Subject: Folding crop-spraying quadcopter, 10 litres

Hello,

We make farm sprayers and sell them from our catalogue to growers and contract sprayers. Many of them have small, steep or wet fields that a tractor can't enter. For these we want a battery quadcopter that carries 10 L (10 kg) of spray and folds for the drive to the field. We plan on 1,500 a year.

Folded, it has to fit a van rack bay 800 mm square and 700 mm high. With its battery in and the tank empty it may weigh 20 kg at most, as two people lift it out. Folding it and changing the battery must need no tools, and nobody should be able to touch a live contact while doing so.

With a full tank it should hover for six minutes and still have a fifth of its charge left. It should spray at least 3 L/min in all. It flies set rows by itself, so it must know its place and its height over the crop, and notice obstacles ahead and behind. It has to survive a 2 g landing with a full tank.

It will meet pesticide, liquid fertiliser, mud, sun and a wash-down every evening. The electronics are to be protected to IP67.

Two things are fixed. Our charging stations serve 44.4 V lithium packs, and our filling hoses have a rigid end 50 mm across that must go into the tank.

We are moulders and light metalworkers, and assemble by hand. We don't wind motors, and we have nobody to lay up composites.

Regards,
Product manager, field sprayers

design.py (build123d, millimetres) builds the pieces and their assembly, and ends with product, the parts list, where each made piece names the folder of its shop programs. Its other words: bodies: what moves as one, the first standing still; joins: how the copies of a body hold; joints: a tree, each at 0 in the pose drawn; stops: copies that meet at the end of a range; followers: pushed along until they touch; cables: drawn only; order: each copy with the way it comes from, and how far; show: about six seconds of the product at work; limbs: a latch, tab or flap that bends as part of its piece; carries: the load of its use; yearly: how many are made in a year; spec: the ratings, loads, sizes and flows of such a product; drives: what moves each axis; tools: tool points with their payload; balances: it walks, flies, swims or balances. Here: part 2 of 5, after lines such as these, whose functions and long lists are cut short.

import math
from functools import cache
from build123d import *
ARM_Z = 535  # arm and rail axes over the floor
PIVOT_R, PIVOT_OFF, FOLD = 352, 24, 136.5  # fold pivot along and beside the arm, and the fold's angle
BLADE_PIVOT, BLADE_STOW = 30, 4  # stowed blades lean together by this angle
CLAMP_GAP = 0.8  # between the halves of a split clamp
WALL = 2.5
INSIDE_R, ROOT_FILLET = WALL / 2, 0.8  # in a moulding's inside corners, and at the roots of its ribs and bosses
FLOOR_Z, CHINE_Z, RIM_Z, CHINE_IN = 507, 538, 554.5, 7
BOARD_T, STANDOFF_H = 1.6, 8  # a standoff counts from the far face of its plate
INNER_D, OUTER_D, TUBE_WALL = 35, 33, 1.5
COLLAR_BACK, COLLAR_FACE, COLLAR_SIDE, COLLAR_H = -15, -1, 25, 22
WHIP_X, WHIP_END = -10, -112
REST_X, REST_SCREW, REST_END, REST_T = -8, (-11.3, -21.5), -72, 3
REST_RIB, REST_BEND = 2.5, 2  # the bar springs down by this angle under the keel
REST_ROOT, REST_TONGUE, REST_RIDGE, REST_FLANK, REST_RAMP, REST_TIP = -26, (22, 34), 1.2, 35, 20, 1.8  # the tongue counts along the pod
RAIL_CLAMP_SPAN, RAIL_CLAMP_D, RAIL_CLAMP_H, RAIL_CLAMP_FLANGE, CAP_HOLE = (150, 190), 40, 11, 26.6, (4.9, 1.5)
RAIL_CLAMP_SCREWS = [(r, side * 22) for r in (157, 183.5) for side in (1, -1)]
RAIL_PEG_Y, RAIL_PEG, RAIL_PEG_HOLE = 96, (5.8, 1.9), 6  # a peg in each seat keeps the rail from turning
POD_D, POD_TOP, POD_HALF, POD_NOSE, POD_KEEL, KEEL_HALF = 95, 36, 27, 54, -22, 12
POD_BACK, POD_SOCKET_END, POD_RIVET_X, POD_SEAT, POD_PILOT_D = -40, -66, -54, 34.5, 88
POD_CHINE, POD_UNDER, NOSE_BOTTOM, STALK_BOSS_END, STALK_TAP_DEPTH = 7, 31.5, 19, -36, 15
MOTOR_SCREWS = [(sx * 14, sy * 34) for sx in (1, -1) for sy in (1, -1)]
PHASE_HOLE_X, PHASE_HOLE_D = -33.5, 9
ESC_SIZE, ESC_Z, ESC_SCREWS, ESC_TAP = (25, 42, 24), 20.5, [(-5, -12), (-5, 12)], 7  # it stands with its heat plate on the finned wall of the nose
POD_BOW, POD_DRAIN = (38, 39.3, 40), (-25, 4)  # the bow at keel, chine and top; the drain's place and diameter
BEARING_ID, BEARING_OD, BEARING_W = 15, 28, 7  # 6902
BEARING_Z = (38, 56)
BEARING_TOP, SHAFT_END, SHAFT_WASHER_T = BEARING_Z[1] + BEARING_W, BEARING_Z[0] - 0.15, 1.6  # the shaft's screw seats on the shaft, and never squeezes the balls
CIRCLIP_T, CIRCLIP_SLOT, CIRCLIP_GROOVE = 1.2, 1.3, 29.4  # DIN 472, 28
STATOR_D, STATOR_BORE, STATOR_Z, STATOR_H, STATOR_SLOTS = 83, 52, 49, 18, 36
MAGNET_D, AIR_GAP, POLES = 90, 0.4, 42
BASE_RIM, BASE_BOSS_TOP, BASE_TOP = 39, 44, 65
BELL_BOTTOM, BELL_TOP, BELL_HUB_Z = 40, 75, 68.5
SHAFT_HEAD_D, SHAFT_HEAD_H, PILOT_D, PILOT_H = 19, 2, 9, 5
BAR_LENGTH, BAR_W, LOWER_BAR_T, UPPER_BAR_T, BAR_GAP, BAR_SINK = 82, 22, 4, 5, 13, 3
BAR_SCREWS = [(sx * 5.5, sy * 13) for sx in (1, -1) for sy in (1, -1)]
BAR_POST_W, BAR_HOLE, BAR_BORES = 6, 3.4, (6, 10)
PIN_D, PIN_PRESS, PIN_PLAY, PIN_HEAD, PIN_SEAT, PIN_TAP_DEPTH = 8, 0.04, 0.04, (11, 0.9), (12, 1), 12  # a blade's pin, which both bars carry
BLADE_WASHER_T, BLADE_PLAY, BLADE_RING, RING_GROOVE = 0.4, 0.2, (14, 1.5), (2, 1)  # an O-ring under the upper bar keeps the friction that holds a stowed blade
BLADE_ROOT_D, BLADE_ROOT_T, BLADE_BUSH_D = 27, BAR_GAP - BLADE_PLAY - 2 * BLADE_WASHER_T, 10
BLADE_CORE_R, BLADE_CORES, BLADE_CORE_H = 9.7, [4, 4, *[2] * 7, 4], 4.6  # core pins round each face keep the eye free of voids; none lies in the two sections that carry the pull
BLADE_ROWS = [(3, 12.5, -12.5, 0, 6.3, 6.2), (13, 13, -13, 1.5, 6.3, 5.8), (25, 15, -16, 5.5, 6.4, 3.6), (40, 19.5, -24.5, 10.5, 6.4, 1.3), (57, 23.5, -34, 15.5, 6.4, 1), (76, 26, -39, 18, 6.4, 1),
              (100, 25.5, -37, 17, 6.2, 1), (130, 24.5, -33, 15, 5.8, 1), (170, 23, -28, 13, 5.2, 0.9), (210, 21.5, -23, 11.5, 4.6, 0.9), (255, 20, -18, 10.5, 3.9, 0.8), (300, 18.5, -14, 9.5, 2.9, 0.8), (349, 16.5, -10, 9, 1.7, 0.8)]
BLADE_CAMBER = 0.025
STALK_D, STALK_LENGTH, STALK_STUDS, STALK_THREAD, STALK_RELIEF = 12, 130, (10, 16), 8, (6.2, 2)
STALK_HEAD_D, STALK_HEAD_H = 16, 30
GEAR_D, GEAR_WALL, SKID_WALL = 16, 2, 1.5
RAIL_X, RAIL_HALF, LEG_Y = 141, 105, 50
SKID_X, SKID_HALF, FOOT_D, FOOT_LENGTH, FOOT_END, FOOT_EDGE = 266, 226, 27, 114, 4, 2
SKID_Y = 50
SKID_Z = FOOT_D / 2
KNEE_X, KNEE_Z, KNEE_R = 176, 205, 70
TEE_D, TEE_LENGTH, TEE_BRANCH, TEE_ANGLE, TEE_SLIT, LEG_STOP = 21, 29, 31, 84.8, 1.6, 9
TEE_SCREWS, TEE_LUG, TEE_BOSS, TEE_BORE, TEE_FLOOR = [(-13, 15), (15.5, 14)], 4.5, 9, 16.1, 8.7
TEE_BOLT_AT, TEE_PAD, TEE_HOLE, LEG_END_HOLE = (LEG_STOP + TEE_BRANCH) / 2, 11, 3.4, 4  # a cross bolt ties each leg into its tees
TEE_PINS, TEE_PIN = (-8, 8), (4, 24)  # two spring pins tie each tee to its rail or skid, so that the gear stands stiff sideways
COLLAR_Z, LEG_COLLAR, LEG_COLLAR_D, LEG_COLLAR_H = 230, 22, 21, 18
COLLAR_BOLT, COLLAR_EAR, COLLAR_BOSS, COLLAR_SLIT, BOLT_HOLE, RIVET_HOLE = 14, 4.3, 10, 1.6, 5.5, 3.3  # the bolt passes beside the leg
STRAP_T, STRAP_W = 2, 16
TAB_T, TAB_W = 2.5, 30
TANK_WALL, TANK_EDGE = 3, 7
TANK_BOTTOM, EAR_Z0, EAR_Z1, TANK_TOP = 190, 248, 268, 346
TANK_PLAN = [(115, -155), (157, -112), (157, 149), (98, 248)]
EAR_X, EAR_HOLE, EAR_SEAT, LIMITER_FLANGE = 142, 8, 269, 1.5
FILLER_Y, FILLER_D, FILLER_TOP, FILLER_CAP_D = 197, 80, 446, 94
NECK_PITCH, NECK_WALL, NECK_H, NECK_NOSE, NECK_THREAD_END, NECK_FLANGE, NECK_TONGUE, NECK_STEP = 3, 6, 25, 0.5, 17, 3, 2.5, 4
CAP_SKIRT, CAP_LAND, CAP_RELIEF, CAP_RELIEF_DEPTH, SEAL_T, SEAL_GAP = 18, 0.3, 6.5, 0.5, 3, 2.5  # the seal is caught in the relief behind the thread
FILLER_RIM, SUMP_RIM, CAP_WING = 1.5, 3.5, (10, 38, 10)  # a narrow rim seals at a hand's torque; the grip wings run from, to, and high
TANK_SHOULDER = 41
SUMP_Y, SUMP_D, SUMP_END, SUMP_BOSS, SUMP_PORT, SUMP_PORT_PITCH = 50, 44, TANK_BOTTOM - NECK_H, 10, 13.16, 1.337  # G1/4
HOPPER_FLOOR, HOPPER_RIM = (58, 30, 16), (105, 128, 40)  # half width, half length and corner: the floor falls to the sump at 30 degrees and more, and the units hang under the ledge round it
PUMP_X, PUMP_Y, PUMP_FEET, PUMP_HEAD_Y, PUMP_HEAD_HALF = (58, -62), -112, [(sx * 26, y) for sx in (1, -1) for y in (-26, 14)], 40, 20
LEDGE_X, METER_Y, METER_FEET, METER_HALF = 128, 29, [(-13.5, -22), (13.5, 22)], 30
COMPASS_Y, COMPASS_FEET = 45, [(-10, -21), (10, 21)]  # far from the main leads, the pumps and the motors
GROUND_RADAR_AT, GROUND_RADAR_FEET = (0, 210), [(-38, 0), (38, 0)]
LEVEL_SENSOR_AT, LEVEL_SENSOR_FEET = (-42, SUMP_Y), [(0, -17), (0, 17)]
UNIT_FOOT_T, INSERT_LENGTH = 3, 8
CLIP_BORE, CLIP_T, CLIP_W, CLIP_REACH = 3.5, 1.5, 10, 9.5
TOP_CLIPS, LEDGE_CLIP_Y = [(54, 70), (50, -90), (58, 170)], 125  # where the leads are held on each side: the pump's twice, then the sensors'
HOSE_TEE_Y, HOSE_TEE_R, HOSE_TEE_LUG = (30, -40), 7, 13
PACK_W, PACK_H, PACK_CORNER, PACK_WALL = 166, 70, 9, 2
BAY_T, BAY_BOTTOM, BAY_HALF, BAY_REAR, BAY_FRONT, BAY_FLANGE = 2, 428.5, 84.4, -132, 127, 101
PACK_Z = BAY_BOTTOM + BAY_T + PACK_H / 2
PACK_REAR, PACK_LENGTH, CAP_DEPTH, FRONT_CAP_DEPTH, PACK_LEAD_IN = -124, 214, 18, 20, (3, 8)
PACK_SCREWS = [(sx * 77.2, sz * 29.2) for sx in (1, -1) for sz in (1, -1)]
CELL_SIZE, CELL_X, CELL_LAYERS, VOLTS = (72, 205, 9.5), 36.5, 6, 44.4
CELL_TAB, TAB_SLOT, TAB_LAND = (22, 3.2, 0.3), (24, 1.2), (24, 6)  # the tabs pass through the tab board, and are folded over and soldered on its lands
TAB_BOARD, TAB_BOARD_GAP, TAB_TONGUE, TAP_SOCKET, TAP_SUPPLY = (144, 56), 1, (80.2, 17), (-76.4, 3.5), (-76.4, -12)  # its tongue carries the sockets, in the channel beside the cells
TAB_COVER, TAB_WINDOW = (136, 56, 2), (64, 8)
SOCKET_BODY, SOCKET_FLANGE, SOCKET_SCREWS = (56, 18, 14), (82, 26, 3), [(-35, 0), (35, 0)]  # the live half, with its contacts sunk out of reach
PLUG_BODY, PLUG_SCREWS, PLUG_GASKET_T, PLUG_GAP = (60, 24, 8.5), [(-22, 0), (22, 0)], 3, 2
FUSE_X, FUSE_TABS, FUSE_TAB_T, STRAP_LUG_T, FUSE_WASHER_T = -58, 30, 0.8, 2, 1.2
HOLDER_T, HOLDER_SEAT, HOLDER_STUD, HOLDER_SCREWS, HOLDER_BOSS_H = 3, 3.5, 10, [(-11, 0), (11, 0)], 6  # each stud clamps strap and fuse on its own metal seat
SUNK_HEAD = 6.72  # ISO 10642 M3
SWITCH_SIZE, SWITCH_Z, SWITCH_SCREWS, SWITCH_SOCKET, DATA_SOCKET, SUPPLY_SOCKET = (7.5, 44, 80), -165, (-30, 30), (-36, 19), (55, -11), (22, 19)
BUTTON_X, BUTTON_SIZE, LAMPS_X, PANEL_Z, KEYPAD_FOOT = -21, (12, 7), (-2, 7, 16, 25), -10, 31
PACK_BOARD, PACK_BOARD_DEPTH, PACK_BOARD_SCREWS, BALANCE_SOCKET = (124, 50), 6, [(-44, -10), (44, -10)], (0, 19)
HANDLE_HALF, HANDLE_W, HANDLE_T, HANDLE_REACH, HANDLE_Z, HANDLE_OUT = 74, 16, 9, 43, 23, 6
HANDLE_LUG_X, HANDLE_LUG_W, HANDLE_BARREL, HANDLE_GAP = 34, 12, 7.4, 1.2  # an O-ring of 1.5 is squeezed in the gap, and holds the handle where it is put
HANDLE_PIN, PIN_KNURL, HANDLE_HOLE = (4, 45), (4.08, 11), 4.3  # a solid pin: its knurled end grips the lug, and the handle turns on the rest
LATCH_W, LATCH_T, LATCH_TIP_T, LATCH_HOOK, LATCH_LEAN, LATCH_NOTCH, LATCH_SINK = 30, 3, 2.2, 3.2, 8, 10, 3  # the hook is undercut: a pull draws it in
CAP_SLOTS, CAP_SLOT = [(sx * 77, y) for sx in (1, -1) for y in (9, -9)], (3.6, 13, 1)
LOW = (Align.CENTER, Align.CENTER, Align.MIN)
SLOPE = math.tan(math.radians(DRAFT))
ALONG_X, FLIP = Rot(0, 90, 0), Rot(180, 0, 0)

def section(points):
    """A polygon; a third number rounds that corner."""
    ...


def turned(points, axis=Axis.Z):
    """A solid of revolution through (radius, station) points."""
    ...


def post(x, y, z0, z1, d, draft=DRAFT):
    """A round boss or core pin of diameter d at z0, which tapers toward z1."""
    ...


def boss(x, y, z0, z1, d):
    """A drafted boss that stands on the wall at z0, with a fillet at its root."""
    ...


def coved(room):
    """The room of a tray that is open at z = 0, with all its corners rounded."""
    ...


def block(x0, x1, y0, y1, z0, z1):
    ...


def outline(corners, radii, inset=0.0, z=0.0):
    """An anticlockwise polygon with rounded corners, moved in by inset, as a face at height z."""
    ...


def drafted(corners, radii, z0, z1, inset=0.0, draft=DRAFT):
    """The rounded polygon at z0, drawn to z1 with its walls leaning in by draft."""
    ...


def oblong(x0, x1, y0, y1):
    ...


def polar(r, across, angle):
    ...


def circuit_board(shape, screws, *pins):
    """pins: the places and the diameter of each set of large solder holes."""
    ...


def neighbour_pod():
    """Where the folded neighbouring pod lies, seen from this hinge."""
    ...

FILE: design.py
@cache
def make_arm_rest():
    """Lies under the collar. The neighbouring pod's keel rides up its ramp, over its ridge, and is held between ridge and horn."""
    pod = neighbour_pod()
    horn = pod * Pos(28, KEEL_HALF + 4, 0)
    x0, x1, hy = COLLAR_BACK, COLLAR_FACE, horn.position.Y
    foot = 0.3 - KEEL_HALF
    crest = foot - REST_RIDGE / math.tan(math.radians(REST_FLANK))
    tip = crest - 1 - (REST_RIDGE + REST_TIP) / math.tan(math.radians(REST_RAMP))
    tongue = [tuple((pod * Pos(x, y)).position)[:2] for x, y in ((REST_TONGUE[0], foot + 4), (REST_TONGUE[0], tip), (REST_TONGUE[1], tip), (REST_TONGUE[1] + 2, crest - 1))]
    with BuildPart() as rest:
        with BuildSketch():
            Polygon(*tongue, (x1, tongue[-1][1] + 6), (x1, 10), (7, PIVOT_OFF - 4), (7, PIVOT_OFF + 7), (-7, PIVOT_OFF + 7), (x0 - 3, 6), (x0 - 3, -8), (x0, -14), (x0, hy + 9), (horn.position.X - 7, hy + 7), (horn.position.X - 7, hy - 5), (x0, hy - 10), align=None)
            fillet(vertices(), 3)
        extrude(amount=-REST_T)
        with BuildSketch(Plane(pod * Plane.YZ.offset(REST_TONGUE[0] + 1).location)):  # ridge
            Polygon((foot, 0), (crest, REST_RIDGE), (crest - 4, REST_RIDGE), (crest - 4, 0), align=None)
        extrude(amount=REST_TONGUE[1] - REST_TONGUE[0] - 1.5)
        split(bisect_by=Plane(pod * Pos(0, crest - 1, REST_RIDGE) * Rot(REST_RAMP, 0, 0)), keep=Keep.BOTTOM)  # ramp
        add(drafted(oblong(REST_X - 1.3, REST_X + 1.3, REST_END + 5, REST_SCREW[1] - 5), 1, 1 - REST_T, -REST_T - REST_RIB))  # rib
        add(post(*tuple(horn.position)[:2], -1, 2, 6.4, 3))
        for (x, y), d in (((0, PIVOT_OFF), 5.3), ((WHIP_X, 0), 8.5), (REST_SCREW, 3.2)):
            add(post(x, y, 1, -REST_T - 1, d, 0), mode=Mode.SUBTRACT)
    return rest.part


def rail_clamp_seats():
    rail = turned([(0, 80), (GEAR_D / 2, 80), (GEAR_D / 2, RAIL_HALF + 0.3), (0, RAIL_HALF + 0.8)], Axis.X)
    return [Solid.make_cylinder(INNER_D / 2, 100, Plane.YZ.offset(RAIL_CLAMP_SPAN[0] - 30)), rail.moved(Rot(0, 0, -45) * Pos(RAIL_X, 0) * Rot(0, 0, 90))]


@cache
def rail_clamp_body():
    """Half of the clamp that holds a rail on an inner tube; the rail leaves on the -y side."""
    (r0, r1), low = RAIL_CLAMP_SPAN, CLAMP_GAP / 2
    to_arm = lambda x, y: polar(x, y, -45)
    corners = [to_arm(RAIL_X - 10, 87), to_arm(RAIL_X + 10.5, 87), to_arm(RAIL_X + 10.5, 117.5), (r1 - 0.5, -12), (r0 + 0.5, -12), (r0 + 1, -22)]
    with BuildPart() as clamp:
        add(turned([(0, r0), (RAIL_CLAMP_D / 2, r0 + 0.5), (RAIL_CLAMP_D / 2, r1 - 0.5), (0, r1)], Axis.X))
        add(block(r0 - 1, r1 + 1, -30, 30, -30, low), mode=Mode.SUBTRACT)
        add(drafted(corners, 1.5, low, RAIL_CLAMP_H, 0, 2))
        add([post(r, y, low, RAIL_CLAMP_H, 9, 2) for r, y in RAIL_CLAMP_SCREWS if y > 0])
        add(drafted(oblong(RAIL_CLAMP_SCREWS[0][0], RAIL_CLAMP_SCREWS[2][0], 15, RAIL_CLAMP_FLANGE), 1, low, RAIL_CLAMP_H / 2, 0, 1.5))
        add(rail_clamp_seats(), mode=Mode.SUBTRACT)
        add(post(*to_arm(RAIL_X, RAIL_PEG_Y), GEAR_D / 2 + 0.2, GEAR_D / 2 - RAIL_PEG[1], RAIL_PEG[0], 3))
    return clamp.part


def rail_clamp(hole_d, draft=0):
    with BuildPart() as clamp:
        add(rail_clamp_body())
        add([post(r, y, 0, RAIL_CLAMP_H + 1, hole_d, draft) for r, y in RAIL_CLAMP_SCREWS], mode=Mode.SUBTRACT)
    return clamp.part


def mirrored(part):
    with BuildPart() as other:
        add(mirror(part, about=Plane.XZ, mode=Mode.PRIVATE))
    return other.part


def make_rail_clamp_right():
    return rail_clamp(4)  # tapped M4


def make_rail_clamp_left():
    return mirrored(rail_clamp(4))


def make_rail_cap_right():
    return rail_clamp(*CAP_HOLE)


def make_rail_cap_left():
    return mirrored(rail_clamp(*CAP_HOLE))


# ---- Drive unit: the origin is where the rotor's axis meets the arm's ----


BOW_SLOPE = (POD_BOW[2] - POD_BOW[1]) / (POD_TOP - 1 - POD_CHINE)
ESC_SEAT = Plane((POD_BOW[1] - WALL + BOW_SLOPE * (ESC_Z - POD_CHINE), 0, ESC_Z), x_dir=(BOW_SLOPE, 0, 1), z_dir=(-1, 0, BOW_SLOPE)).location  # inside the bow: x up, z into the pod


def hull(inset):
    """The pod's boat-shaped controller housing, or with an inset its room."""
    top = POD_TOP + 1 if inset else POD_TOP - 1
    levels = [(POD_KEEL + inset, POD_BACK + 0.9, POD_BOW[0], KEEL_HALF + 0.4 * inset), (POD_CHINE, POD_BACK + 0.4, POD_BOW[1], POD_HALF - 0.7), (top, POD_BACK, POD_BOW[1] + BOW_SLOPE * (top - POD_CHINE), POD_HALF)]
    form = Solid.make_loft([outline(oblong(x0, x1, -half, half), 5, inset, z).outer_wire() for z, x0, x1, half in levels], True)
    return form.fillet(1.2 if inset else 2, form.edges().group_by(Axis.Z)[0])


def pod_socket():
    return turned([(0, POD_SOCKET_END), (19, POD_SOCKET_END), (19.5, POD_BACK + 2), (0, POD_BACK + 2)], Axis.X)


def pod_bore():
    mouth = [(0, POD_SOCKET_END - 30), (OUTER_D / 2 + 0.9, POD_SOCKET_END - 30), (OUTER_D / 2 + 0.9, POD_SOCKET_END), (OUTER_D / 2 + 0.45, POD_SOCKET_END + 0.6)]
    return turned([*mouth, (OUTER_D / 2 + 0.05, POD_BACK), (13, POD_BACK), (12.8, POD_BACK + 5), (0, POD_BACK + 5)], Axis.X)


@cache
def pod_body():
    with BuildPart() as pod:
        add(hull(0))
        add(post(0, 0, POD_TOP, POD_UNDER, POD_D, 3))  # motor seat
        add(drafted(oblong(30, POD_NOSE, -POD_HALF - 0.3, POD_HALF + 0.3), 3, POD_TOP, NOSE_BOTTOM, 0, 1.5))
        for y0, y1 in ((-24.5, -9.5), (-7, 7), (9.5, 24.5)):  # cooling fins under the nose
            add(drafted(oblong(41, POD_NOSE - 2.8, y0, y1), 1.5, NOSE_BOTTOM - 0.1, POD_TOP - 5, 0, 2.5), mode=Mode.SUBTRACT)
        add(pod_socket())
        add(post(0, 0, POD_KEEL + 1, STALK_BOSS_END, 20, 2))
        add(hull(WALL).cut(post(0, 0, POD_KEEL, POD_KEEL + 7, 14, 3)), mode=Mode.SUBTRACT)
        add(post(POD_DRAIN[0], 0, POD_KEEL + WALL, POD_KEEL, POD_DRAIN[1], 2), mode=Mode.SUBTRACT)
        add(post(0, 0, POD_SEAT, POD_TOP + 1, POD_PILOT_D + 0.1, 0), mode=Mode.SUBTRACT)
        add(pod_bore(), mode=Mode.SUBTRACT)
        add([post(x, y, POD_TOP, POD_TOP - 5, 4.5, 0) for x, y in MOTOR_SCREWS], mode=Mode.SUBTRACT)
        add(post(0, 0, STALK_BOSS_END, STALK_BOSS_END + STALK_TAP_DEPTH, STALK_THREAD, 0), mode=Mode.SUBTRACT)  # tapped M8
    return pod.part


@cache
def make_pod():
    with BuildPart() as pod:
        add(pod_body())
        add([post(x, y, 0.5, -WALL - 0.5, 3.4, 0).moved(ESC_SEAT) for x, y in ESC_SCREWS], mode=Mode.SUBTRACT)
        add(post(POD_RIVET_X, 0, -10, -21, RIVET_HOLE, 0), mode=Mode.SUBTRACT)
    return pod.part


BASE_OUTSIDE = [(POD_PILOT_D / 2 - 0.4, POD_SEAT), (POD_PILOT_D / 2, POD_SEAT + 0.4), (POD_PILOT_D / 2, POD_TOP + 0.2), (POD_D / 2, POD_TOP + 0.2), (POD_D / 2 - 0.1, BASE_RIM), (STATOR_BORE / 2 + 2.2, BASE_RIM, 1), (STATOR_BORE / 2 + 1.8, STATOR_Z)]
BASE_SEAT = [(STATOR_BORE / 2 - 0.02, STATOR_Z), (STATOR_BORE / 2 - 0.02, BASE_TOP - 0.6), (STATOR_BORE / 2 - 0.6, BASE_TOP)]
BASE_CORE = [(23.5, BASE_TOP), (22.8, BASE_RIM, 1.5), (17.2, BASE_RIM, 1.5), (16.5, BASE_TOP)]
BASE_LIP_R = 12


@cache
def make_motor_base():
    bore, groove = BEARING_OD / 2, CIRCLIP_GROOVE / 2
    inside = [(BASE_LIP_R, BASE_TOP), (BASE_LIP_R, BEARING_TOP), (bore, BEARING_TOP), (bore, BEARING_Z[0]), (groove, BEARING_Z[0]), (groove, BEARING_Z[0] - CIRCLIP_SLOT), (bore, BEARING_Z[0] - CIRCLIP_SLOT), (bore, POD_SEAT + 0.4), (bore + 0.4, POD_SEAT)]
    with BuildPart() as base:
        with BuildSketch(Plane.XZ):
            add(section(BASE_OUTSIDE + BASE_SEAT + BASE_CORE + inside))
        revolve(axis=Axis.Z)
        add([post(x, y, BASE_RIM - 1, BASE_BOSS_TOP, 9, 2) for x, y in MOTOR_SCREWS])
        add([post(x, y, POD_SEAT, BASE_BOSS_TOP, 4, 0) for x, y in MOTOR_SCREWS], mode=Mode.SUBTRACT)  # tapped M4
        add(post(PHASE_HOLE_X, 0, POD_SEAT, BASE_RIM, PHASE_HOLE_D, 0), mode=Mode.SUBTRACT)
    return base.part


MAGNET_Z = (STATOR_Z - 1, STATOR_Z + STATOR_H + 1)
BELL_BORE, BELL_SEAT, BELL_RECESS = BEARING_ID - 0.04, MAGNET_D + 0.06, SHAFT_HEAD_D + 1  # the shaft is pressed in and its head shut in by the lower bar; the magnet ring is bonded
BELL_CORNER = (POD_D / 2 - 0.6, BELL_TOP, 2)
BELL_CAST = [(MAGNET_D / 2 - 1, MAGNET_Z[1]), (MAGNET_D / 2 - 1.3, BELL_TOP - 2.5, 1.5), (18.3, BELL_TOP - 2.5, 1.5), (18, BELL_HUB_Z), (9.7, BELL_HUB_Z, 1), (9.4, BEARING_TOP)]


@cache
def make_motor_bell():
    bore, seat = BELL_BORE / 2, BELL_SEAT / 2
    hub = [(bore, BEARING_TOP), (bore, BELL_TOP - SHAFT_HEAD_H - 0.4), (bore + 0.4, BELL_TOP - SHAFT_HEAD_H), (BELL_RECESS / 2, BELL_TOP - SHAFT_HEAD_H), (BELL_RECESS / 2, BELL_TOP)]
    with BuildPart() as bell:
        with BuildSketch(Plane.XZ):
            add(section([BELL_CORNER, *hub[::-1], *BELL_CAST[::-1], (seat, MAGNET_Z[1]), (seat, BELL_BOTTOM + 0.5), (seat + 0.5, BELL_BOTTOM), (POD_D / 2, BELL_BOTTOM)]))
        revolve(axis=Axis.Z)
        add([post(x, y, BELL_HUB_Z, BELL_TOP, 3, 0) for x, y in BAR_SCREWS], mode=Mode.SUBTRACT)  # tapped M3
    return bell.part


SHAFT_TAP_DEPTH = 14


def make_motor_shaft():
    r, head = BEARING_ID / 2, BELL_TOP - SHAFT_HEAD_H
    with BuildPart() as shaft:
        with BuildSketch(Plane.XZ):
            Polygon((0, SHAFT_END), (r - 0.5, SHAFT_END), (r, SHAFT_END + 0.5), (r, head), (SHAFT_HEAD_D / 2, head), (SHAFT_HEAD_D / 2, BELL_TOP - 0.1), (PILOT_D / 2 - 0.03, BELL_TOP - 0.1),
                    (PILOT_D / 2 - 0.03, BELL_TOP + PILOT_H - 0.5), (PILOT_D / 2 - 0.53, BELL_TOP + PILOT_H), (0, BELL_TOP + PILOT_H), align=None)
        revolve(axis=Axis.Z)
        add(post(0, 0, SHAFT_END, SHAFT_END + SHAFT_TAP_DEPTH, 6, 0), mode=Mode.SUBTRACT)  # tapped M6
    return shaft.part


def tube(d, wall, z0, z1):
    with BuildPart() as part:
        with BuildSketch(Plane.XY.offset(z0)):
            Circle(d / 2)
            Circle(d / 2 - wall, mode=Mode.SUBTRACT)
        extrude(amount=z1 - z0)
    return part.part


SPACER_D, SPACER_WALL, SPACER_H = BEARING_OD - 0.2, 1.4, BEARING_Z[1] - BEARING_Z[0] - BEARING_W


def make_bearing_spacer():
    return tube(SPACER_D, SPACER_WALL, 0, SPACER_H)


def make_lower_bar():
    with BuildPart() as bar:
        with BuildSketch():
            SlotOverall(BAR_LENGTH, BAR_W, rotation=90)
        extrude(amount=LOWER_BAR_T)
        with BuildSketch(Plane.XY.offset(LOWER_BAR_T)):  # the posts space the bars and stop the folding blades
            with Locations((0, BAR_SCREWS[0][1]), (0, -BAR_SCREWS[0][1])):
                SlotCenterToCenter(2 * BAR_SCREWS[0][0], BAR_POST_W)
        extrude(amount=BAR_GAP)
        add([post(x, y, 0, LOWER_BAR_T + BAR_GAP, BAR_HOLE, 0) for x, y in BAR_SCREWS], mode=Mode.SUBTRACT)
        with Locations(FLIP):
            Hole(PILOT_D / 2)
            with Locations((0, BLADE_PIVOT), (0, -BLADE_PIVOT)):
                CounterBoreHole(PIN_D / 2, PIN_SEAT[0] / 2, PIN_SEAT[1])
    return bar.part


def make_upper_bar():
    with BuildPart() as bar:
        with BuildSketch():
            SlotOverall(BAR_LENGTH, BAR_W, rotation=90)
        extrude(amount=UPPER_BAR_T)
        with Locations((0, 0, UPPER_BAR_T)):
            Hole(PILOT_D / 2)
            with Locations(*BAR_SCREWS):
                CounterBoreHole(BAR_HOLE / 2, BAR_BORES[0] / 2, BAR_SINK)
            with Locations((0, BLADE_PIVOT), (0, -BLADE_PIVOT)):
                CounterBoreHole(PIN_D / 2, BAR_BORES[1] / 2, BAR_SINK)
        with BuildSketch():  # grooves for the O-rings
            with Locations((0, BLADE_PIVOT), (0, -BLADE_PIVOT)):
                Circle((sum(BLADE_RING) + RING_GROOVE[0]) / 2)
                Circle((sum(BLADE_RING) - RING_GROOVE[0]) / 2, mode=Mode.SUBTRACT)
        extrude(amount=RING_GROOVE[1], mode=Mode.SUBTRACT)
    return bar.part


PIN_FOOT, PIN_TOP = PIN_SEAT[1] - PIN_HEAD[1], LOWER_BAR_T + BAR_GAP + UPPER_BAR_T - BAR_SINK  # from the lower bar's underside


def make_blade_pin():
    """Pressed into the lower bar from below; washers, blade and upper bar slip over it."""
    seat, journal = (PIN_D + PIN_PRESS) / 2, (PIN_D - PIN_PLAY) / 2
    with BuildPart() as pin:
        with BuildSketch(Plane.XZ):
            Polygon((0, PIN_FOOT), (PIN_HEAD[0] / 2, PIN_FOOT), (PIN_HEAD[0] / 2, PIN_SEAT[1]), (seat, PIN_SEAT[1]), (seat, LOWER_BAR_T - 0.3), (journal, LOWER_BAR_T), (journal, PIN_TOP - 0.4), (journal - 0.4, PIN_TOP), (0, PIN_TOP), align=None)
        revolve(axis=Axis.Z)
        add(post(0, 0, PIN_TOP, PIN_TOP - PIN_TAP_DEPTH, 5, 0), mode=Mode.SUBTRACT)  # tapped M5
    return pin.part


def blade_line(row, side):
    """Points from the leading to the trailing edge: the upper face (side 1), the lower (-1) or the camber line (0)."""
    x, lead, trail, pitch, thick, edge = row
    camber = BLADE_CAMBER * (lead - trail) * min(pitch / 15, 1) * min(thick / 4, 1)
    points = []
    for s in (0, 0.06, 0.18, 0.35, 0.55, 0.78, 1):
        y, swell = lead + s * (trail - lead), 2.6 * math.sqrt(s) * (1 - s)
        points.append(Vector(x, y, (y - 4) * math.tan(math.radians(pitch)) + camber * 4 * s * (1 - s) + side * (edge + (thick - edge) * swell) / 2))
    return points


@cache
def make_blade_ccw():
    """x along the blade from its pivot; the leading edge is on +y."""
    sections = []
    for row in BLADE_ROWS:
        top, under = blade_line(row, 1), blade_line(row, -1)
        steps = list(range(len(top)))
        sections.append(Wire([Edge.make_spline(top, parameters=steps), Edge.make_line(top[-1], under[-1]), Edge.make_spline(under[::-1], parameters=steps), Edge.make_line(under[0], top[0])]))
    with BuildPart() as blade:
        add(Solid.make_loft(sections))
        add([post(0, 0, 0, way * BLADE_ROOT_T / 2, BLADE_ROOT_D) for way in (1, -1)])
        Cylinder(BLADE_BUSH_D / 2, BLADE_ROOT_T, mode=Mode.SUBTRACT)
        for k, d in enumerate(BLADE_CORES):
            add([post(*polar(BLADE_CORE_R, 0, 360 * k / len(BLADE_CORES)), way * BLADE_ROOT_T / 2, way * (BLADE_ROOT_T / 2 - BLADE_CORE_H), d) for way in (1, -1)], mode=Mode.SUBTRACT)
    return blade.part


def make_blade_cw():
    return mirrored(make_blade_ccw())


def make_nozzle_stalk():
    stud, neck, relief = STALK_THREAD / 2, STALK_RELIEF[0] / 2, STALK_RELIEF[1]
    head = [(STALK_D / 2, -STALK_LENGTH), (STALK_D / 2, -STALK_HEAD_H - 2), (STALK_HEAD_D / 2, -STALK_HEAD_H), (STALK_HEAD_D / 2, 0)]
    end = lambda z, way, length: [(neck, z), (neck, z + way * relief), (stud, z + way * relief), (stud, z + way * (length - 0.8)), (stud - 0.8, z + way * length), (0, z + way * length)]
    with BuildPart() as stalk:
        with BuildSketch(Plane.XZ):
            Polygon(*end(-STALK_LENGTH, -1, STALK_STUDS[1])[::-1], *head, *end(0, 1, STALK_STUDS[0]), align=None)  # an M8 stud at each end
        revolve(axis=Axis.Z)
    return stalk.part


# ---- Landing gear ----

RAKE = math.degrees(math.atan(SKID_Y / (ARM_Z - SKID_Z)))
LEG_KNEE, LEG_FOOT = (Vector(x - RAIL_X, 0, (z - ARM_Z) / math.cos(math.radians(RAKE))) for x, z in ((KNEE_X, KNEE_Z), (SKID_X, SKID_Z)))
THIGH, SHIN = LEG_KNEE.normalized(), (LEG_FOOT - LEG_KNEE).normalized()
SPLAY = math.degrees(math.atan((KNEE_X - RAIL_X) / (ARM_Z - KNEE_Z)))
SHIN_SPLAY = math.degrees(math.atan((SKID_X - KNEE_X) / (KNEE_Z - SKID_Z)))
COLLAR_ON_LEG = LEG_KNEE * ((ARM_Z - COLLAR_Z) / (ARM_Z - KNEE_Z))
COLLAR_X, COLLAR_Y = RAIL_X + COLLAR_ON_LEG.X, SKID_Y * (ARM_Z - COLLAR_Z) / (ARM_Z - SKID_Z)
EARS = [(sx * EAR_X, COLLAR_Y + sy * (LEG_Y + COLLAR_BOLT)) for sx in (1, -1) for sy in (1, -1)]
COLLAR_SHIFT = COLLAR_BOLT * math.tan(math.radians(RAKE))  # from the rivet along the raked leg, to bring the bolts level
ACROSS_LEG = Vector(0, 1, 0)
# The rivet's hole lies on the leg's neutral axis, the cross bolts' inside the tees: place, direction, diameter
LEG_HOLES = [(COLLAR_ON_LEG, ACROSS_LEG, RIVET_HOLE), (THIGH * TEE_BOLT_AT, THIGH.cross(ACROSS_LEG), LEG_END_HOLE), (LEG_FOOT - SHIN * TEE_BOLT_AT, SHIN.cross(ACROSS_LEG), LEG_END_HOLE)]


def pin_holes(splay):
    """Through a rail or skid, square to its legs: place, direction, diameter."""
    return [(Vector(0, 0, side * LEG_Y + x), Vector(*polar(1, 0, splay)), TEE_PIN[0]) for side in (1, -1) for x in TEE_PINS]


RAIL_HOLES, SKID_HOLES = pin_holes(SPLAY) + [(Vector(0, 0, side * RAIL_PEG_Y), Vector(0, 1, 0), RAIL_PEG_HOLE) for side in (1, -1)], pin_holes(SHIN_SPLAY)


def drilled_tube(wall, half, holes):
    """Lies along z, with x outward and y up."""
    with BuildPart() as part:
        add(tube(GEAR_D, wall, -half, half))
        for place, along, d in holes:
            with Locations(Plane(place, z_dir=along)):
                Cylinder(d / 2, 2 * GEAR_D, mode=Mode.SUBTRACT)
    return part.part


def make_rail():
    return drilled_tube(GEAR_WALL, RAIL_HALF, RAIL_HOLES)


def make_skid():
    return drilled_tube(SKID_WALL, SKID_HALF - FOOT_END, SKID_HOLES)


def make_leg():
    """Bent in its own xz plane; the origin is on the rail's axis."""
    with BuildPart() as leg:
        with BuildLine():
            path = FilletPolyline(THIGH * LEG_STOP, LEG_KNEE, LEG_FOOT - SHIN * LEG_STOP, radius=KNEE_R)
        with BuildSketch(Plane(THIGH * LEG_STOP, x_dir=(0, 1, 0), z_dir=THIGH)):
            Circle(GEAR_D / 2)
            Circle(GEAR_D / 2 - GEAR_WALL, mode=Mode.SUBTRACT)
        sweep(path=path)
        for place, along, d in LEG_HOLES:
            with Locations(Plane(place, z_dir=along)):
                Cylinder(d / 2, 2 * GEAR_D, mode=Mode.SUBTRACT)
    return leg.part


TEE_BOLT = polar(TEE_BOLT_AT, 0, TEE_ANGLE)


def tee_slit():
    out = 60
    with BuildPart() as slit:
        with BuildSketch(Plane.YZ):
            Polygon((0, -TEE_SLIT / 2), (out, -TEE_SLIT / 2 - 0.7), (out, TEE_SLIT / 2 + 0.7), (0, TEE_SLIT / 2), align=None)
        extrude(amount=22, both=True)
    return slit.part


@cache
def tee_body():
    branch = Rot(0, 0, TEE_ANGLE)
    with BuildPart() as tee:
        add(turned([(0, -TEE_LENGTH / 2), (TEE_D / 2 - 0.5, -TEE_LENGTH / 2), (TEE_D / 2, 0.5 - TEE_LENGTH / 2), (TEE_D / 2, TEE_LENGTH / 2 - 0.5), (TEE_D / 2 - 0.5, TEE_LENGTH / 2), (0, TEE_LENGTH / 2)], Axis.X))
        add(turned([(0, 0), (TEE_D / 2 - 0.2, 0), (TEE_D / 2 - 0.2, TEE_BRANCH - 0.5), (TEE_D / 2 - 0.7, TEE_BRANCH), (0, TEE_BRANCH)], Axis.X).moved(branch))
        add([post(*TEE_BOLT, 0, way * TEE_PAD, 8) for way in (1, -1)])
        add([post(x, 0, 0, way * TEE_PIN[1] / 2, 9) for x in TEE_PINS for way in (1, -1)])
        for x, y in TEE_SCREWS:
            side = math.copysign(1, x)
            lug = sorted((x + side * 3.8, side * 5))
            add([drafted(oblong(*lug, 4, y + 3.8), 3, 0, way * TEE_LUG) for way in (1, -1)] + [post(x, y, 1 - TEE_LUG, -TEE_BOSS, 6.8)])
        with Locations(ALONG_X):
            Cylinder(GEAR_D / 2, 60, mode=Mode.SUBTRACT)
        add(tee_slit(), mode=Mode.SUBTRACT)
        add([post(x, y, 0, z, d, 0) for x, y in TEE_SCREWS for z, d in ((TEE_LUG, 3.1), (-TEE_BOSS, 2.4))], mode=Mode.SUBTRACT)
    return tee.part


@cache
def make_tee():
    """The run lies along x, the branch leans from +y; two screws pinch the slit that runs up the branch into the run."""
    r = TEE_BORE / 2
    with BuildPart() as tee:
        add(tee_body())
        socket = turned([(0, TEE_FLOOR - 0.6 * r), (r, TEE_FLOOR), (r, TEE_BRANCH - 0.5), (r + 0.5, TEE_BRANCH), (0, TEE_BRANCH)], Axis.X)
        add([socket.rotate(Axis.Z, TEE_ANGLE), post(*TEE_BOLT, -TEE_PAD, TEE_PAD, TEE_HOLE, 0)], mode=Mode.SUBTRACT)
        add([post(x, 0, -TEE_D, TEE_D, TEE_PIN[0], 0) for x in TEE_PINS], mode=Mode.SUBTRACT)
    return tee.part


def make_skid_sleeve():
    """z runs from its mouth to its closed end."""
    with BuildPart() as sleeve:
        with BuildSketch(Plane.XZ):
            Polygon((GEAR_D / 2 - 0.1, 0), (FOOT_D / 2, 0), (FOOT_D / 2, FOOT_LENGTH), (0, FOOT_LENGTH), (0, FOOT_LENGTH - FOOT_END), (GEAR_D / 2 - 0.1, FOOT_LENGTH - FOOT_END), align=None)
            fillet(vertices().group_by(Axis.X)[-1], FOOT_EDGE)
        revolve(axis=Axis.Z)
    return sleeve.part


def collar_bore():
    r, half = GEAR_D / 2 + 0.05, LEG_COLLAR_H / 2
    return turned([(0, -half), (r + 0.12, -half), (r, 0), (r + 0.12, half), (0, half)])


@cache
def collar_body():
    """A slit clamp on the leg. Its bolt lies along x, and carries the strap on one boss and the tank tab on the other."""
    half, ear, end = LEG_COLLAR_H / 2, COLLAR_SLIT / 2 + COLLAR_EAR, COLLAR_BOLT + COLLAR_BOSS / 2 + 1.5
    with BuildPart() as collar:
        for way in (1, -1):
            add([post(0, 0, 0, way * half, LEG_COLLAR_D, 0.7), drafted(oblong(-ear, ear, 2, end), 1.5, 0, way * half, 0, 0.7)])
            add(Solid.make_cylinder(COLLAR_BOSS / 2, LEG_COLLAR / 2 - ear + 1, Plane((way * (ear - 1), COLLAR_BOLT, 0), z_dir=(way, 0, 0))))
        add([collar_bore(), *[drafted(oblong(-COLLAR_SLIT / 2, COLLAR_SLIT / 2, 0, end + 5), 0.6, way * half, 0, 0, 0.7) for way in (1, -1)]], mode=Mode.SUBTRACT)
        with Locations(Pos(0, COLLAR_BOLT) * ALONG_X):
            Cylinder(BOLT_HOLE / 2, LEG_COLLAR, mode=Mode.SUBTRACT)
    return collar.part

def make_leg_collar():
    with BuildPart() as collar:
        add(collar_body())
        add(Solid.make_cylinder(RIVET_HOLE / 2, LEG_COLLAR_D, Plane((0, 0, COLLAR_SHIFT), z_dir=(0, -1, 0))), mode=Mode.SUBTRACT)
    return collar.part


def make_side_strap():
    with BuildPart() as strap:
        with BuildSketch():
            SlotCenterToCenter(2 * (LEG_Y + COLLAR_BOLT), STRAP_W)
            with GridLocations(2 * (LEG_Y + COLLAR_BOLT), 0, 2, 1):
                Circle(BOLT_HOLE / 2, mode=Mode.SUBTRACT)
        extrude(amount=STRAP_T)
    return strap.part


TAB_BEND = 90 - SPLAY
TAB_FACE = Vector(COLLAR_X - EAR_X, 0, COLLAR_Z - EAR_Z0) - Vector(math.cos(math.radians(SPLAY)), 0, math.sin(math.radians(SPLAY))) * (LEG_COLLAR / 2)  # the bolt's place on the tab
TAB_CORNER = TAB_FACE.X + TAB_FACE.Z * math.tan(math.radians(SPLAY))
TAB_FLAT = TAB_CORNER - 2 * TAB_T * math.tan(math.radians(TAB_BEND / 2))  # where the bend begins
TAB_BOLT = -TAB_FACE.Z / math.cos(math.radians(SPLAY)) - (TAB_CORNER - TAB_FLAT)  # from the bend's end to the bolt
TAB_EDGE, TAB_TIP_W = 9, 18


def bend_between(plane, length, t, angle):
    """A bend of inner radius t that starts at the plane's y axis, on its +x side, and folds toward its +z."""
    section = plane * Face(Wire.make_polygon([(0, -length / 2, 0), (0, length / 2, 0), (0, length / 2, t), (0, -length / 2, t)]))
    return Solid.revolve(section, angle, Axis(plane.from_local_coords((0, 0, 2 * t)), -plane.y_dir))


def after_bend(plane, t, angle):
    """The plane on which the flange beyond that bend is sketched."""
    return Plane(plane.location * Pos(0, 0, 2 * t) * Rot(0, -angle, 0) * Pos(0, 0, -2 * t))


def tab_foot():
    with BuildSketch() as foot:
        Polygon(*oblong(-TAB_EDGE, TAB_FLAT, -TAB_W / 2, TAB_W / 2), align=None)
        fillet(vertices().group_by(Axis.X)[0], 4)
        Circle(BOLT_HOLE / 2, mode=Mode.SUBTRACT)
    return foot.sketch


def tab_upright():
    with BuildSketch() as upright:
        Polygon((0, -TAB_W / 2), (10, -TAB_W / 2), (TAB_BOLT + TAB_EDGE, -TAB_TIP_W / 2), (TAB_BOLT + TAB_EDGE, TAB_TIP_W / 2), (10, TAB_W / 2), (0, TAB_W / 2), align=None)
        fillet(vertices().filter_by_position(Axis.X, 1, TAB_W), 4)
        with Locations((TAB_BOLT, 0)):
            Circle(BOLT_HOLE / 2, mode=Mode.SUBTRACT)
    return upright.sketch


def make_tank_tab():
    """The tank's ear lies on z = 0; the upright goes down on the +x side."""
    face = Plane((0, 0, 0), x_dir=(1, 0, 0), z_dir=(0, 0, -1))
    bend = face.shift_origin((TAB_FLAT, 0, 0))
    with BuildPart() as tab:
        extrude(face * tab_foot(), amount=TAB_T)
        add(bend_between(bend, TAB_W, TAB_T, TAB_BEND))
        extrude(after_bend(bend, TAB_T, TAB_BEND) * tab_upright(), amount=TAB_T)
    return tab.part


# ---- Tank ----

PUMPS = [Pos(x, PUMP_Y, EAR_Z0) * Rot(0, 0, -90) for x in PUMP_X]  # both inlets face forward
METER, COMPASS, GROUND_RADAR, LEVEL_SENSOR = Pos(-LEDGE_X, METER_Y, EAR_Z0), Pos(LEDGE_X, COMPASS_Y, EAR_Z0), Pos(*GROUND_RADAR_AT, EAR_Z0), Pos(*LEVEL_SENSOR_AT, TANK_BOTTOM)
UNIT_FEET = [(pump, PUMP_FEET) for pump in PUMPS] + [(METER, METER_FEET), (COMPASS, COMPASS_FEET), (GROUND_RADAR, GROUND_RADAR_FEET), (LEVEL_SENSOR, LEVEL_SENSOR_FEET)]
LOWER_CLIPS = [Pos(sx * (LEDGE_X + CLIP_REACH), LEDGE_CLIP_Y, EAR_Z0) * Rot(0, 0, 90 - 90 * sx) * FLIP for sx in (1, -1)]
UPPER_CLIPS = [Pos(sx * (x + CLIP_REACH), y, TANK_TOP) * Rot(0, 0, 90 - 90 * sx) for sx in (1, -1) for x, y in TOP_CLIPS]
LOWER_SEATS = [place * Pos(foot) * FLIP for place, feet in UNIT_FEET for foot in feet] + LOWER_CLIPS
UPPER_SEATS = [Pos(0, y + HOSE_TEE_LUG, TANK_TOP) for y in HOSE_TEE_Y] + UPPER_CLIPS
INSERT_SEATS = LOWER_SEATS + UPPER_SEATS  # z points out of the tank
TANK_PARTING = (EAR_Z0 + EAR_Z1) / 2
TANK_MOUTHS = [(FILLER_Y, FILLER_TOP - NECK_H, -1, FILLER_D - 2 * NECK_STEP), (SUMP_Y, TANK_BOTTOM, 1, SUMP_D - 2 * NECK_STEP)]  # place, way in, diameter


def tank_form(inset):
    """The tank's outside, or with an inset its room."""
    both = lambda plan: plan + [(-x, y) for x, y in plan[::-1]]
    ring = lambda plan, back, z: outline(both(plan), 22 + back, back + inset, z).outer_wire()
    with BuildPart() as form:
        add(Solid.make_loft([ring(TANK_PLAN, 0.3, EAR_Z0 + inset), ring(TANK_PLAN, 0, TANK_PARTING), ring(TANK_PLAN, 0.3, EAR_Z1 - 0.25 * inset), ring(TANK_PLAN, TANK_SHOULDER - 0.4 * inset, TANK_TOP - inset)], True))
        fillet(form.edges().group_by(Axis.Z)[0] + form.edges().group_by(Axis.Z)[-1], TANK_EDGE - inset)
        hopper = Solid.make_loft([outline(oblong(-x, x, SUMP_Y - y, SUMP_Y + y), r, 0.37 * inset, z + inset).outer_wire() for (x, y, r), z in ((HOPPER_FLOOR, TANK_BOTTOM), (HOPPER_RIM, EAR_Z0))], True)
        add(hopper.fillet(TANK_EDGE - inset, hopper.edges().group_by(Axis.Z)[0]))
        tower = FILLER_TOP - NECK_H - inset
        foot, r = TANK_TOP - 0.4 * inset, FILLER_D / 2 - inset  # its foot flares into the top
        add(turned([(0, EAR_Z1), (r + 7, EAR_Z1), (r + 6.5, foot - 2), (r + 2.5, foot + 3), (r + 0.5, tower), (0, tower)]).moved(Pos(0, FILLER_Y)))
        pocket = Solid.make_loft([outline(oblong(EAR_X - 11, EAR_X + 40, -15, 15), 8, -i - inset, z).outer_wire() for i, z in ((0, EAR_SEAT - inset), (5, TANK_TOP + 1))], True)
        pocket = pocket.fillet(1 + inset, pocket.edges().group_by(Axis.Z)[0])
        add([pocket.moved(Pos(0, y) * Rot(0, 0, 0 if x > 0 else 180)) for x, y in EARS], mode=Mode.SUBTRACT)  # a pocket over each ear
        add([post(x, y, EAR_Z0 - 1, EAR_SEAT + 1, EAR_HOLE + 2 * inset, 0) for x, y in EARS], mode=Mode.SUBTRACT)  # moulded sleeves for the bolts
        top = INSERT_LENGTH + 1 + inset
        boss = turned([(0, -1), (2.5 + inset, -1), (2.5 + inset, top, 0.3 + inset), (0, top)])
        add([boss.moved(seat * FLIP) for seat in INSERT_SEATS], mode=Mode.SUBTRACT)
    return form.part


@cache
def make_tank():
    with BuildPart() as tank:
        add(tank_form(0))
        add(tank_form(TANK_WALL), mode=Mode.SUBTRACT)
        add([post(0, y, z, z + way * (TANK_WALL + 0.5), d, 0) for y, z, way, d in TANK_MOUTHS], mode=Mode.SUBTRACT)
    return tank.part


def neck(d, rim):
    """A threaded neck that is spin-welded to the tank; z = 0 is its rim."""
    # The threads of necks and caps are cut on the lathe instead of moulded
    r, root, tongue, end = d / 2, d / 2 - 2, d / 2 - NECK_STEP - 0.05, -NECK_H - NECK_TONGUE
    with BuildPart() as part:
        with BuildSketch(Plane.XZ):
            Polygon((root - rim, 0), (r - NECK_WALL, r - NECK_WALL - root + rim), (r - NECK_WALL, end), (tongue, end), (tongue, -NECK_H), (r, -NECK_H), (r, NECK_FLANGE - NECK_H), (root, NECK_FLANGE - NECK_H), (root, -NECK_THREAD_END), (r, -NECK_THREAD_END),
                    (r, -NECK_NOSE - 2), (root, -NECK_NOSE), (root, 0), align=None)
        revolve(axis=Axis.Z)
    return part.part


def make_filler_neck():
    return neck(FILLER_D, FILLER_RIM)


def make_sump_neck():
    return neck(SUMP_D, SUMP_RIM)


def cap_bore(d, threaded):
    """A cap's inside from its floor to its mouth, after or before thread and relief are cut."""
    core, relief = d / 2 - 0.55 * NECK_PITCH, d / 2 + CAP_RELIEF_DEPTH
    return [(core, 0), (core, -CAP_LAND), (relief, -CAP_LAND), (relief, -CAP_RELIEF), (d / 2, -CAP_RELIEF), (d / 2, -CAP_SKIRT)] if threaded else [(core, 0), (core + 0.6 * SLOPE * CAP_SKIRT, -CAP_SKIRT)]


def make_filler_cap(threaded=True):
    """z = 0 is the underside of its top. The inner skirt has the thread 80 x 3."""
    r, outer = FILLER_D / 2, FILLER_CAP_D / 2
    with BuildPart() as cap:
        with BuildSketch(Plane.XZ):
            Polygon((3, 0), *cap_bore(FILLER_D, threaded), (r + 2.15, -CAP_SKIRT), (r + 2.4, 0), (outer - 2.6, 0), (outer - 2, -CAP_SKIRT), (outer, -CAP_SKIRT), (outer - 0.5, WALL), (3, WALL), align=None)
            fillet(vertices().group_by(Axis.Y)[-1].sort_by(Axis.X)[-1], 2)
        revolve(axis=Axis.Z)
        wing = drafted(oblong(*CAP_WING[:2], -1.3, 1.3), 1.2, WALL, WALL + CAP_WING[2])
        add([wing, wing.rotate(Axis.Z, 180)])
    return cap.part


def make_sump_cap(threaded=True):
    """z = 0 is the inside of its floor, with the skirt on the -z side. Threads: 44 x 3 on the neck, G1/4 for the elbow."""
    r, port = SUMP_D / 2, SUMP_PORT / 2
    hole = [(port, SUMP_BOSS), (port, 0)] if threaded else [(port - 1.2, SUMP_BOSS), (port - 1, 0)]
    with BuildPart() as cap:
        with BuildSketch(Plane.XZ):
            Polygon(*hole, *cap_bore(SUMP_D, threaded), (r + 2.4, -CAP_SKIRT), (r + 2, WALL), (port + 3, WALL), (port + 2.8, SUMP_BOSS), align=None)
        revolve(axis=Axis.Z)
        with PolarLocations(r + 2, 10, 18):  # grip ribs
            with Locations((0, 0, -CAP_SKIRT)):
                Cone(1.4, 1, CAP_SKIRT + WALL, align=LOW)
    return cap.part


# ---- Battery: z points out of the bay from the case's rear end, y up ----

PACK_CORNERS = oblong(-PACK_W / 2, PACK_W / 2, -PACK_H / 2, PACK_H / 2)


def pack_section():
    with BuildSketch() as section:
        RectangleRounded(PACK_W, PACK_H, PACK_CORNER)
        RectangleRounded(PACK_W - 2 * PACK_WALL, PACK_H - 2 * PACK_WALL, PACK_CORNER - PACK_WALL, mode=Mode.SUBTRACT)
        for x, y in PACK_SCREWS:  # open screw ports
            with Locations(Pos(x, y) * Rot(0, 0, math.degrees(math.atan2(-math.copysign(1, y), -math.copysign(1, x))))):
                Circle(3.2)
                Rectangle(3, 6.4, align=(Align.MAX, Align.CENTER))
                Circle(1.15, mode=Mode.SUBTRACT)
                Polygon((0.4, -0.55), (4, -1.4), (4, 1.4), (0.4, 0.55), align=None, mode=Mode.SUBTRACT)
    return section.sketch


def make_battery_case():
    with BuildPart() as case:
        extrude(pack_section(), amount=-PACK_LENGTH)
        with Locations(*[Plane((-PACK_W / 2, 0, SWITCH_Z + z), z_dir=(-1, 0, 0)) for z in SWITCH_SCREWS]):
            CounterSinkHole(3.4 / 2, SUNK_HEAD / 2, PACK_WALL + 1, 90)
    return case.part


def pack_cap(depth, cut_outside, keep_inside):
    """A tray on z = 0, with a screw well in each corner."""
    with BuildPart() as cap:
        add(drafted(PACK_CORNERS, PACK_CORNER, 0, depth))
        chamfer(cap.edges().group_by(Axis.Z)[-1], 0.8)
        room = drafted(PACK_CORNERS, PACK_CORNER, 0, depth - WALL, WALL).cut(*[post(x, y, 0, depth, 9.6, -1) for x, y in PACK_SCREWS], *keep_inside)
        add([coved(room), *cut_outside], mode=Mode.SUBTRACT)
        add([post(x, y, WALL, depth + 1, 5.9, -0.6) for x, y in PACK_SCREWS], mode=Mode.SUBTRACT)
        add([post(x, y, -1, WALL + 1, 3.2, 0) for x, y in PACK_SCREWS], mode=Mode.SUBTRACT)
    return cap.part


@cache
def make_battery_front_cap():
    """Its nose tapers, to find the bay. The socket's flange lies on its face, so that mating presses it home."""
    depth, (taper, nose) = FRONT_CAP_DEPTH, PACK_LEAD_IN
    inner = depth - WALL
    form = lambda inset: Solid.make_loft([outline(PACK_CORNERS, PACK_CORNER, inset + i, z).outer_wire() for i, z in ((0, 0), ((depth - nose) * SLOPE, depth - nose), (taper * (1 - inset / nose), depth - inset))], True)
    corners = lambda grow, floor: [drafted(oblong(*sorted((x - math.copysign(3.2, x), 2 * x)), *sorted((y - math.copysign(3.2, y), 2 * y))), 3.6, depth + 1, floor, -grow - 0.4) for x, y in PACK_SCREWS]
    with BuildPart() as cap:
        add(form(0))
        add(coved(form(WALL).cut(*corners(WALL, -1))), mode=Mode.SUBTRACT)
        add([recess.fillet(ROOT_FILLET, recess.edges().group_by(Axis.Z)[0]) for recess in corners(0, WALL)], mode=Mode.SUBTRACT)
        add([boss(x, y, inner, depth - 10, 6.5) for x, y in SOCKET_SCREWS])
        add([post(x, y, -1, WALL + 1, 3.2, 0) for x, y in PACK_SCREWS], mode=Mode.SUBTRACT)
        add([post(x, y, depth, depth - 8.5, 2.4, 0.6) for x, y in SOCKET_SCREWS], mode=Mode.SUBTRACT)  # pilots for tapping screws
        add([post(FUSE_X + x, y, inner - 1, depth + 1, 3.4, 0) for x, y in HOLDER_SCREWS], mode=Mode.SUBTRACT)
        with BuildSketch(Plane.XY.offset(inner)):
            Rectangle(SOCKET_BODY[0] + 0.3, SOCKET_BODY[1] + 0.3)
        extrude(amount=WALL, mode=Mode.SUBTRACT)
    return cap.part


def make_plug_gasket():
    """Keeps spray from the mated contacts."""
    with BuildPart() as gasket:
        with BuildSketch():
            RectangleRounded(*PLUG_BODY[:2], 3)
            RectangleRounded(PLUG_BODY[0] - 8, PLUG_BODY[1] - 8, 1, mode=Mode.SUBTRACT)
        extrude(amount=PLUG_GASKET_T)
    return gasket.part


def handle_lugs():
    """A lug for each of the handle's pins."""
    pivot, r = CAP_DEPTH + HANDLE_OUT, HANDLE_T / 2
    with BuildPart() as bar:
        with BuildSketch(Plane.YZ):
            with BuildLine():
                ThreePointArc((HANDLE_Z - r, pivot), (HANDLE_Z, pivot + r), (HANDLE_Z + r, pivot))
                Polyline((HANDLE_Z + r, pivot), (HANDLE_Z + r + 0.2, CAP_DEPTH - 1), (HANDLE_Z - r - 0.2, CAP_DEPTH - 1), (HANDLE_Z - r, pivot))
            make_face()
        extrude(amount=PACK_W / 2, both=True)
    return [bar.part & drafted(oblong(x - HANDLE_LUG_W / 2, x + HANDLE_LUG_W / 2, HANDLE_Z - 9, HANDLE_Z + 9), 1, CAP_DEPTH - 2, pivot + 6) for x in (HANDLE_LUG_X, -HANDLE_LUG_X)]


@cache
def rear_cap_body():
    notch = oblong(-LATCH_W / 2 - 2, LATCH_W / 2 + 2, PACK_H / 2 - LATCH_HOOK - 0.6, PACK_H / 2 + 12)
    floor = CAP_DEPTH - LATCH_NOTCH
    catch = Plane(Pos(0, PACK_H / 2, floor) * Rot(LATCH_LEAN, 0, 0))
    board_top = PACK_BOARD_DEPTH + BOARD_T
    inside = [drafted(notch, 4, CAP_DEPTH, floor - WALL, -WALL)]
    with BuildPart() as cap:
        add(pack_cap(CAP_DEPTH, [drafted(notch, 2, CAP_DEPTH + 1, floor - 1).split(catch)], inside))
        add([boss(x, y, CAP_DEPTH - WALL, board_top, 6.3) for x, y in PACK_BOARD_SCREWS])
        add(handle_lugs())
        add([drafted(oblong(x - 3.4, x + 3.4, HANDLE_Z - 2, HANDLE_Z + 2), 1, CAP_DEPTH - WALL - 1, CAP_DEPTH + 1.5) for x in (HANDLE_LUG_X, -HANDLE_LUG_X)], mode=Mode.SUBTRACT)  # the lugs' feet are cored from inside
        add(drafted(oblong(-HANDLE_LUG_X, HANDLE_LUG_X, HANDLE_Z - 3.9, HANDLE_Z - 2.1), 0.8, CAP_DEPTH - 0.5, CAP_DEPTH + 4))  # a bar ties them
        for y in (PANEL_Z - 9, PANEL_Z + 11):  # a bead over and under the lamps
            add(drafted(oblong(-48, 48, y - 0.9, y + 0.9), 0.8, CAP_DEPTH - 0.5, CAP_DEPTH + 1, 0, 3))
        with BuildSketch(Plane.XY.offset(CAP_DEPTH)):
            with Locations((BUTTON_X, PANEL_Z)):
                RectangleRounded(BUTTON_SIZE[0] + 0.4, BUTTON_SIZE[1] + 0.4, 1.7)
            with Locations([(x, PANEL_Z) for x in LAMPS_X]):
                Circle(2.4)
        extrude(amount=-WALL, mode=Mode.SUBTRACT)
        with BuildSketch(Plane.XY.offset(CAP_DEPTH)):  # grip slots beside the handle
            with Locations(*CAP_SLOTS):
                RectangleRounded(*CAP_SLOT[:2], 1)
        extrude(amount=-CAP_SLOT[2], mode=Mode.SUBTRACT)
        add([post(x, y, board_top, CAP_DEPTH - 1.5, 2.3, 0) for x, y in PACK_BOARD_SCREWS], mode=Mode.SUBTRACT)
    return cap.part


def make_battery_rear_cap():
    with BuildPart() as cap:
        add(rear_cap_body())
        with Locations(Pos(0, HANDLE_Z, CAP_DEPTH + HANDLE_OUT) * ALONG_X):
            Cylinder(HANDLE_PIN[0] / 2, PACK_W, mode=Mode.SUBTRACT)
    return cap.part


def make_battery_keypad():
    """Clear green silicone: the button and the four lamp windows on one mat, under the cap's face."""
    board = PACK_BOARD_DEPTH + BOARD_T + WALL - CAP_DEPTH
    with BuildPart() as keypad:
        with BuildSketch():
            RectangleRounded(68, 14, 3)
        extrude(amount=-1)
        with BuildSketch():
            with Locations((BUTTON_X, 0)):
                RectangleRounded(*BUTTON_SIZE, 1.5)
            with Locations([(x, 0) for x in LAMPS_X]):
                Circle(2.25)
        extrude(amount=WALL + 0.8, taper=2)
        add([post(x, 0, -1, board + 2.3, 5, 3) for x in (BUTTON_X, *LAMPS_X)])  # the switch's plunger, and a light guide over each lamp
        add([post(x, 0, -1, board - 0.3, 4.5, 3) for x in (-KEYPAD_FOOT, KEYPAD_FOOT)])  # feet on the board
    return keypad.part


@cache
def make_battery_handle():
    """x is its pivot; the grip lies toward +y."""
    grip, inner = HANDLE_W - 3, HANDLE_HALF - HANDLE_W
    bow = [(-HANDLE_HALF, 0), (-inner, 0), (-inner, HANDLE_REACH - grip), (inner, HANDLE_REACH - grip), (inner, 0), (HANDLE_HALF, 0), (HANDLE_HALF, HANDLE_REACH), (-HANDLE_HALF, HANDLE_REACH)]
    radii = [0.9, 0.9, 12, 12, 0.9, 0.9, 26, 26]
    hollow = [(x, max(y, 3)) for x, y in bow]
    with BuildPart() as handle:
        add([drafted(bow, radii, 0, way * HANDLE_T / 2, 0, 2) for way in (1, -1)])
        channel = drafted(hollow, radii, -HANDLE_T / 2 - 0.1, HANDLE_T / 2 - WALL, WALL)
        add(channel.fillet(INSIDE_R, channel.edges().group_by(Axis.Z)[-1]), mode=Mode.SUBTRACT)
        start = HANDLE_LUG_X + HANDLE_LUG_W / 2 + HANDLE_GAP
        barrel = turned([(0, start), (HANDLE_BARREL / 2, start), (HANDLE_BARREL / 2, inner + 0.5), (HANDLE_T / 2 - 0.1, inner + 0.5), (HANDLE_T / 2 - 0.1, HANDLE_HALF - 0.3), (0, HANDLE_HALF - 0.3)], Axis.X)
        add([barrel, barrel.rotate(Axis.Z, 180)])
        with Locations(ALONG_X):
            Cylinder(HANDLE_HOLE / 2, PACK_W, mode=Mode.SUBTRACT)
    return handle.part


def make_battery_board():
    return circuit_board(outline(oblong(-PACK_BOARD[0] / 2, PACK_BOARD[0] / 2, -PACK_BOARD[1] / 2, PACK_BOARD[1] / 2), 3), PACK_BOARD_SCREWS)


CELL_PAD = (2 * CELL_X + CELL_SIZE[0] + 2, CELL_SIZE[1] + 6, 5)
CELLS_Y, CELLS_Z = PACK_REAR + PACK_LENGTH / 2, PACK_Z - CELL_LAYERS * CELL_SIZE[2] / 2  # between two foam pads, each squeezed to 4.5, which leave the cells 7% to swell


def make_cell_pad():
    with BuildPart() as pad:
        with BuildSketch():
            RectangleRounded(CELL_PAD[0], CELL_PAD[1], 3)
        extrude(amount=CELL_PAD[2])
    return pad.part


def tab_place(stack, layer, side):
    """A cell's outer (1) or inner (-1) tab, seen on the tab board."""
    return stack * (CELL_X + side * CELL_SIZE[0] / 4), (layer + 0.5 - CELL_LAYERS / 2) * CELL_SIZE[2]


def tab_fold(layer, side):
    """Up (1) or down (-1): toward the tab that it is joined to, and the stack's two ends toward the middle."""
    return 1 if layer == 0 else -1 if layer == CELL_LAYERS - 1 else side * (-1) ** layer


def tab_land(stack, layer, side):
    x, y = tab_place(stack, layer, side)
    return x, y + tab_fold(layer, side) * CELL_SIZE[2] / 2


def make_tab_board():
    """Lies on the cells' front ends; its lands join them in series, and each has a fused tap."""
    (x, y), (reach, half) = (size / 2 for size in TAB_BOARD), TAB_TONGUE
    with BuildPart() as board:
        with BuildSketch():
            add(outline([(-x, -y), (x, -y), (x, y), (-x, y), (-x, half), (-reach, half), (-reach, -half), (-x, -half)], 1.5))
            for layer in range(CELL_LAYERS):
                for side in (1, -1):
                    with Locations([Pos(tab_place(stack, layer, side)) * Pos(0, tab_fold(layer, side) * (CELL_TAB[2] - TAB_SLOT[1]) / 2) for stack in (1, -1)]):
                        SlotOverall(*TAB_SLOT, mode=Mode.SUBTRACT)
        extrude(amount=BOARD_T)
    return board.part


def make_tab_cover():
    """Keeps the straps and the fuse's studs off the live lands; the two main straps leave through its window."""
    with BuildPart() as cover:
        with BuildSketch():
            RectangleRounded(*TAB_COVER[:2], 3)
            with Locations((0, tab_land(1, CELL_LAYERS - 1, -1)[1])):
                RectangleRounded(*TAB_WINDOW, 2, mode=Mode.SUBTRACT)
        extrude(amount=TAB_COVER[2])
    return cover.part


BAY_FLAT = BAY_HALF - BAY_T  # the floor's half width between its bends
BAY_SIDE = FLOOR_Z - BAY_BOTTOM - 4 * BAY_T  # a side's height between its bends
BAY_LIP = BAY_FLANGE - BAY_HALF - 2 * BAY_T
BAY_NECK, BAY_END_W, BAY_END_H, BAY_SIDE_END, BAY_END_BEND = 50, 130, 50, BAY_FRONT - 12, BAY_FRONT - 2 * BAY_T
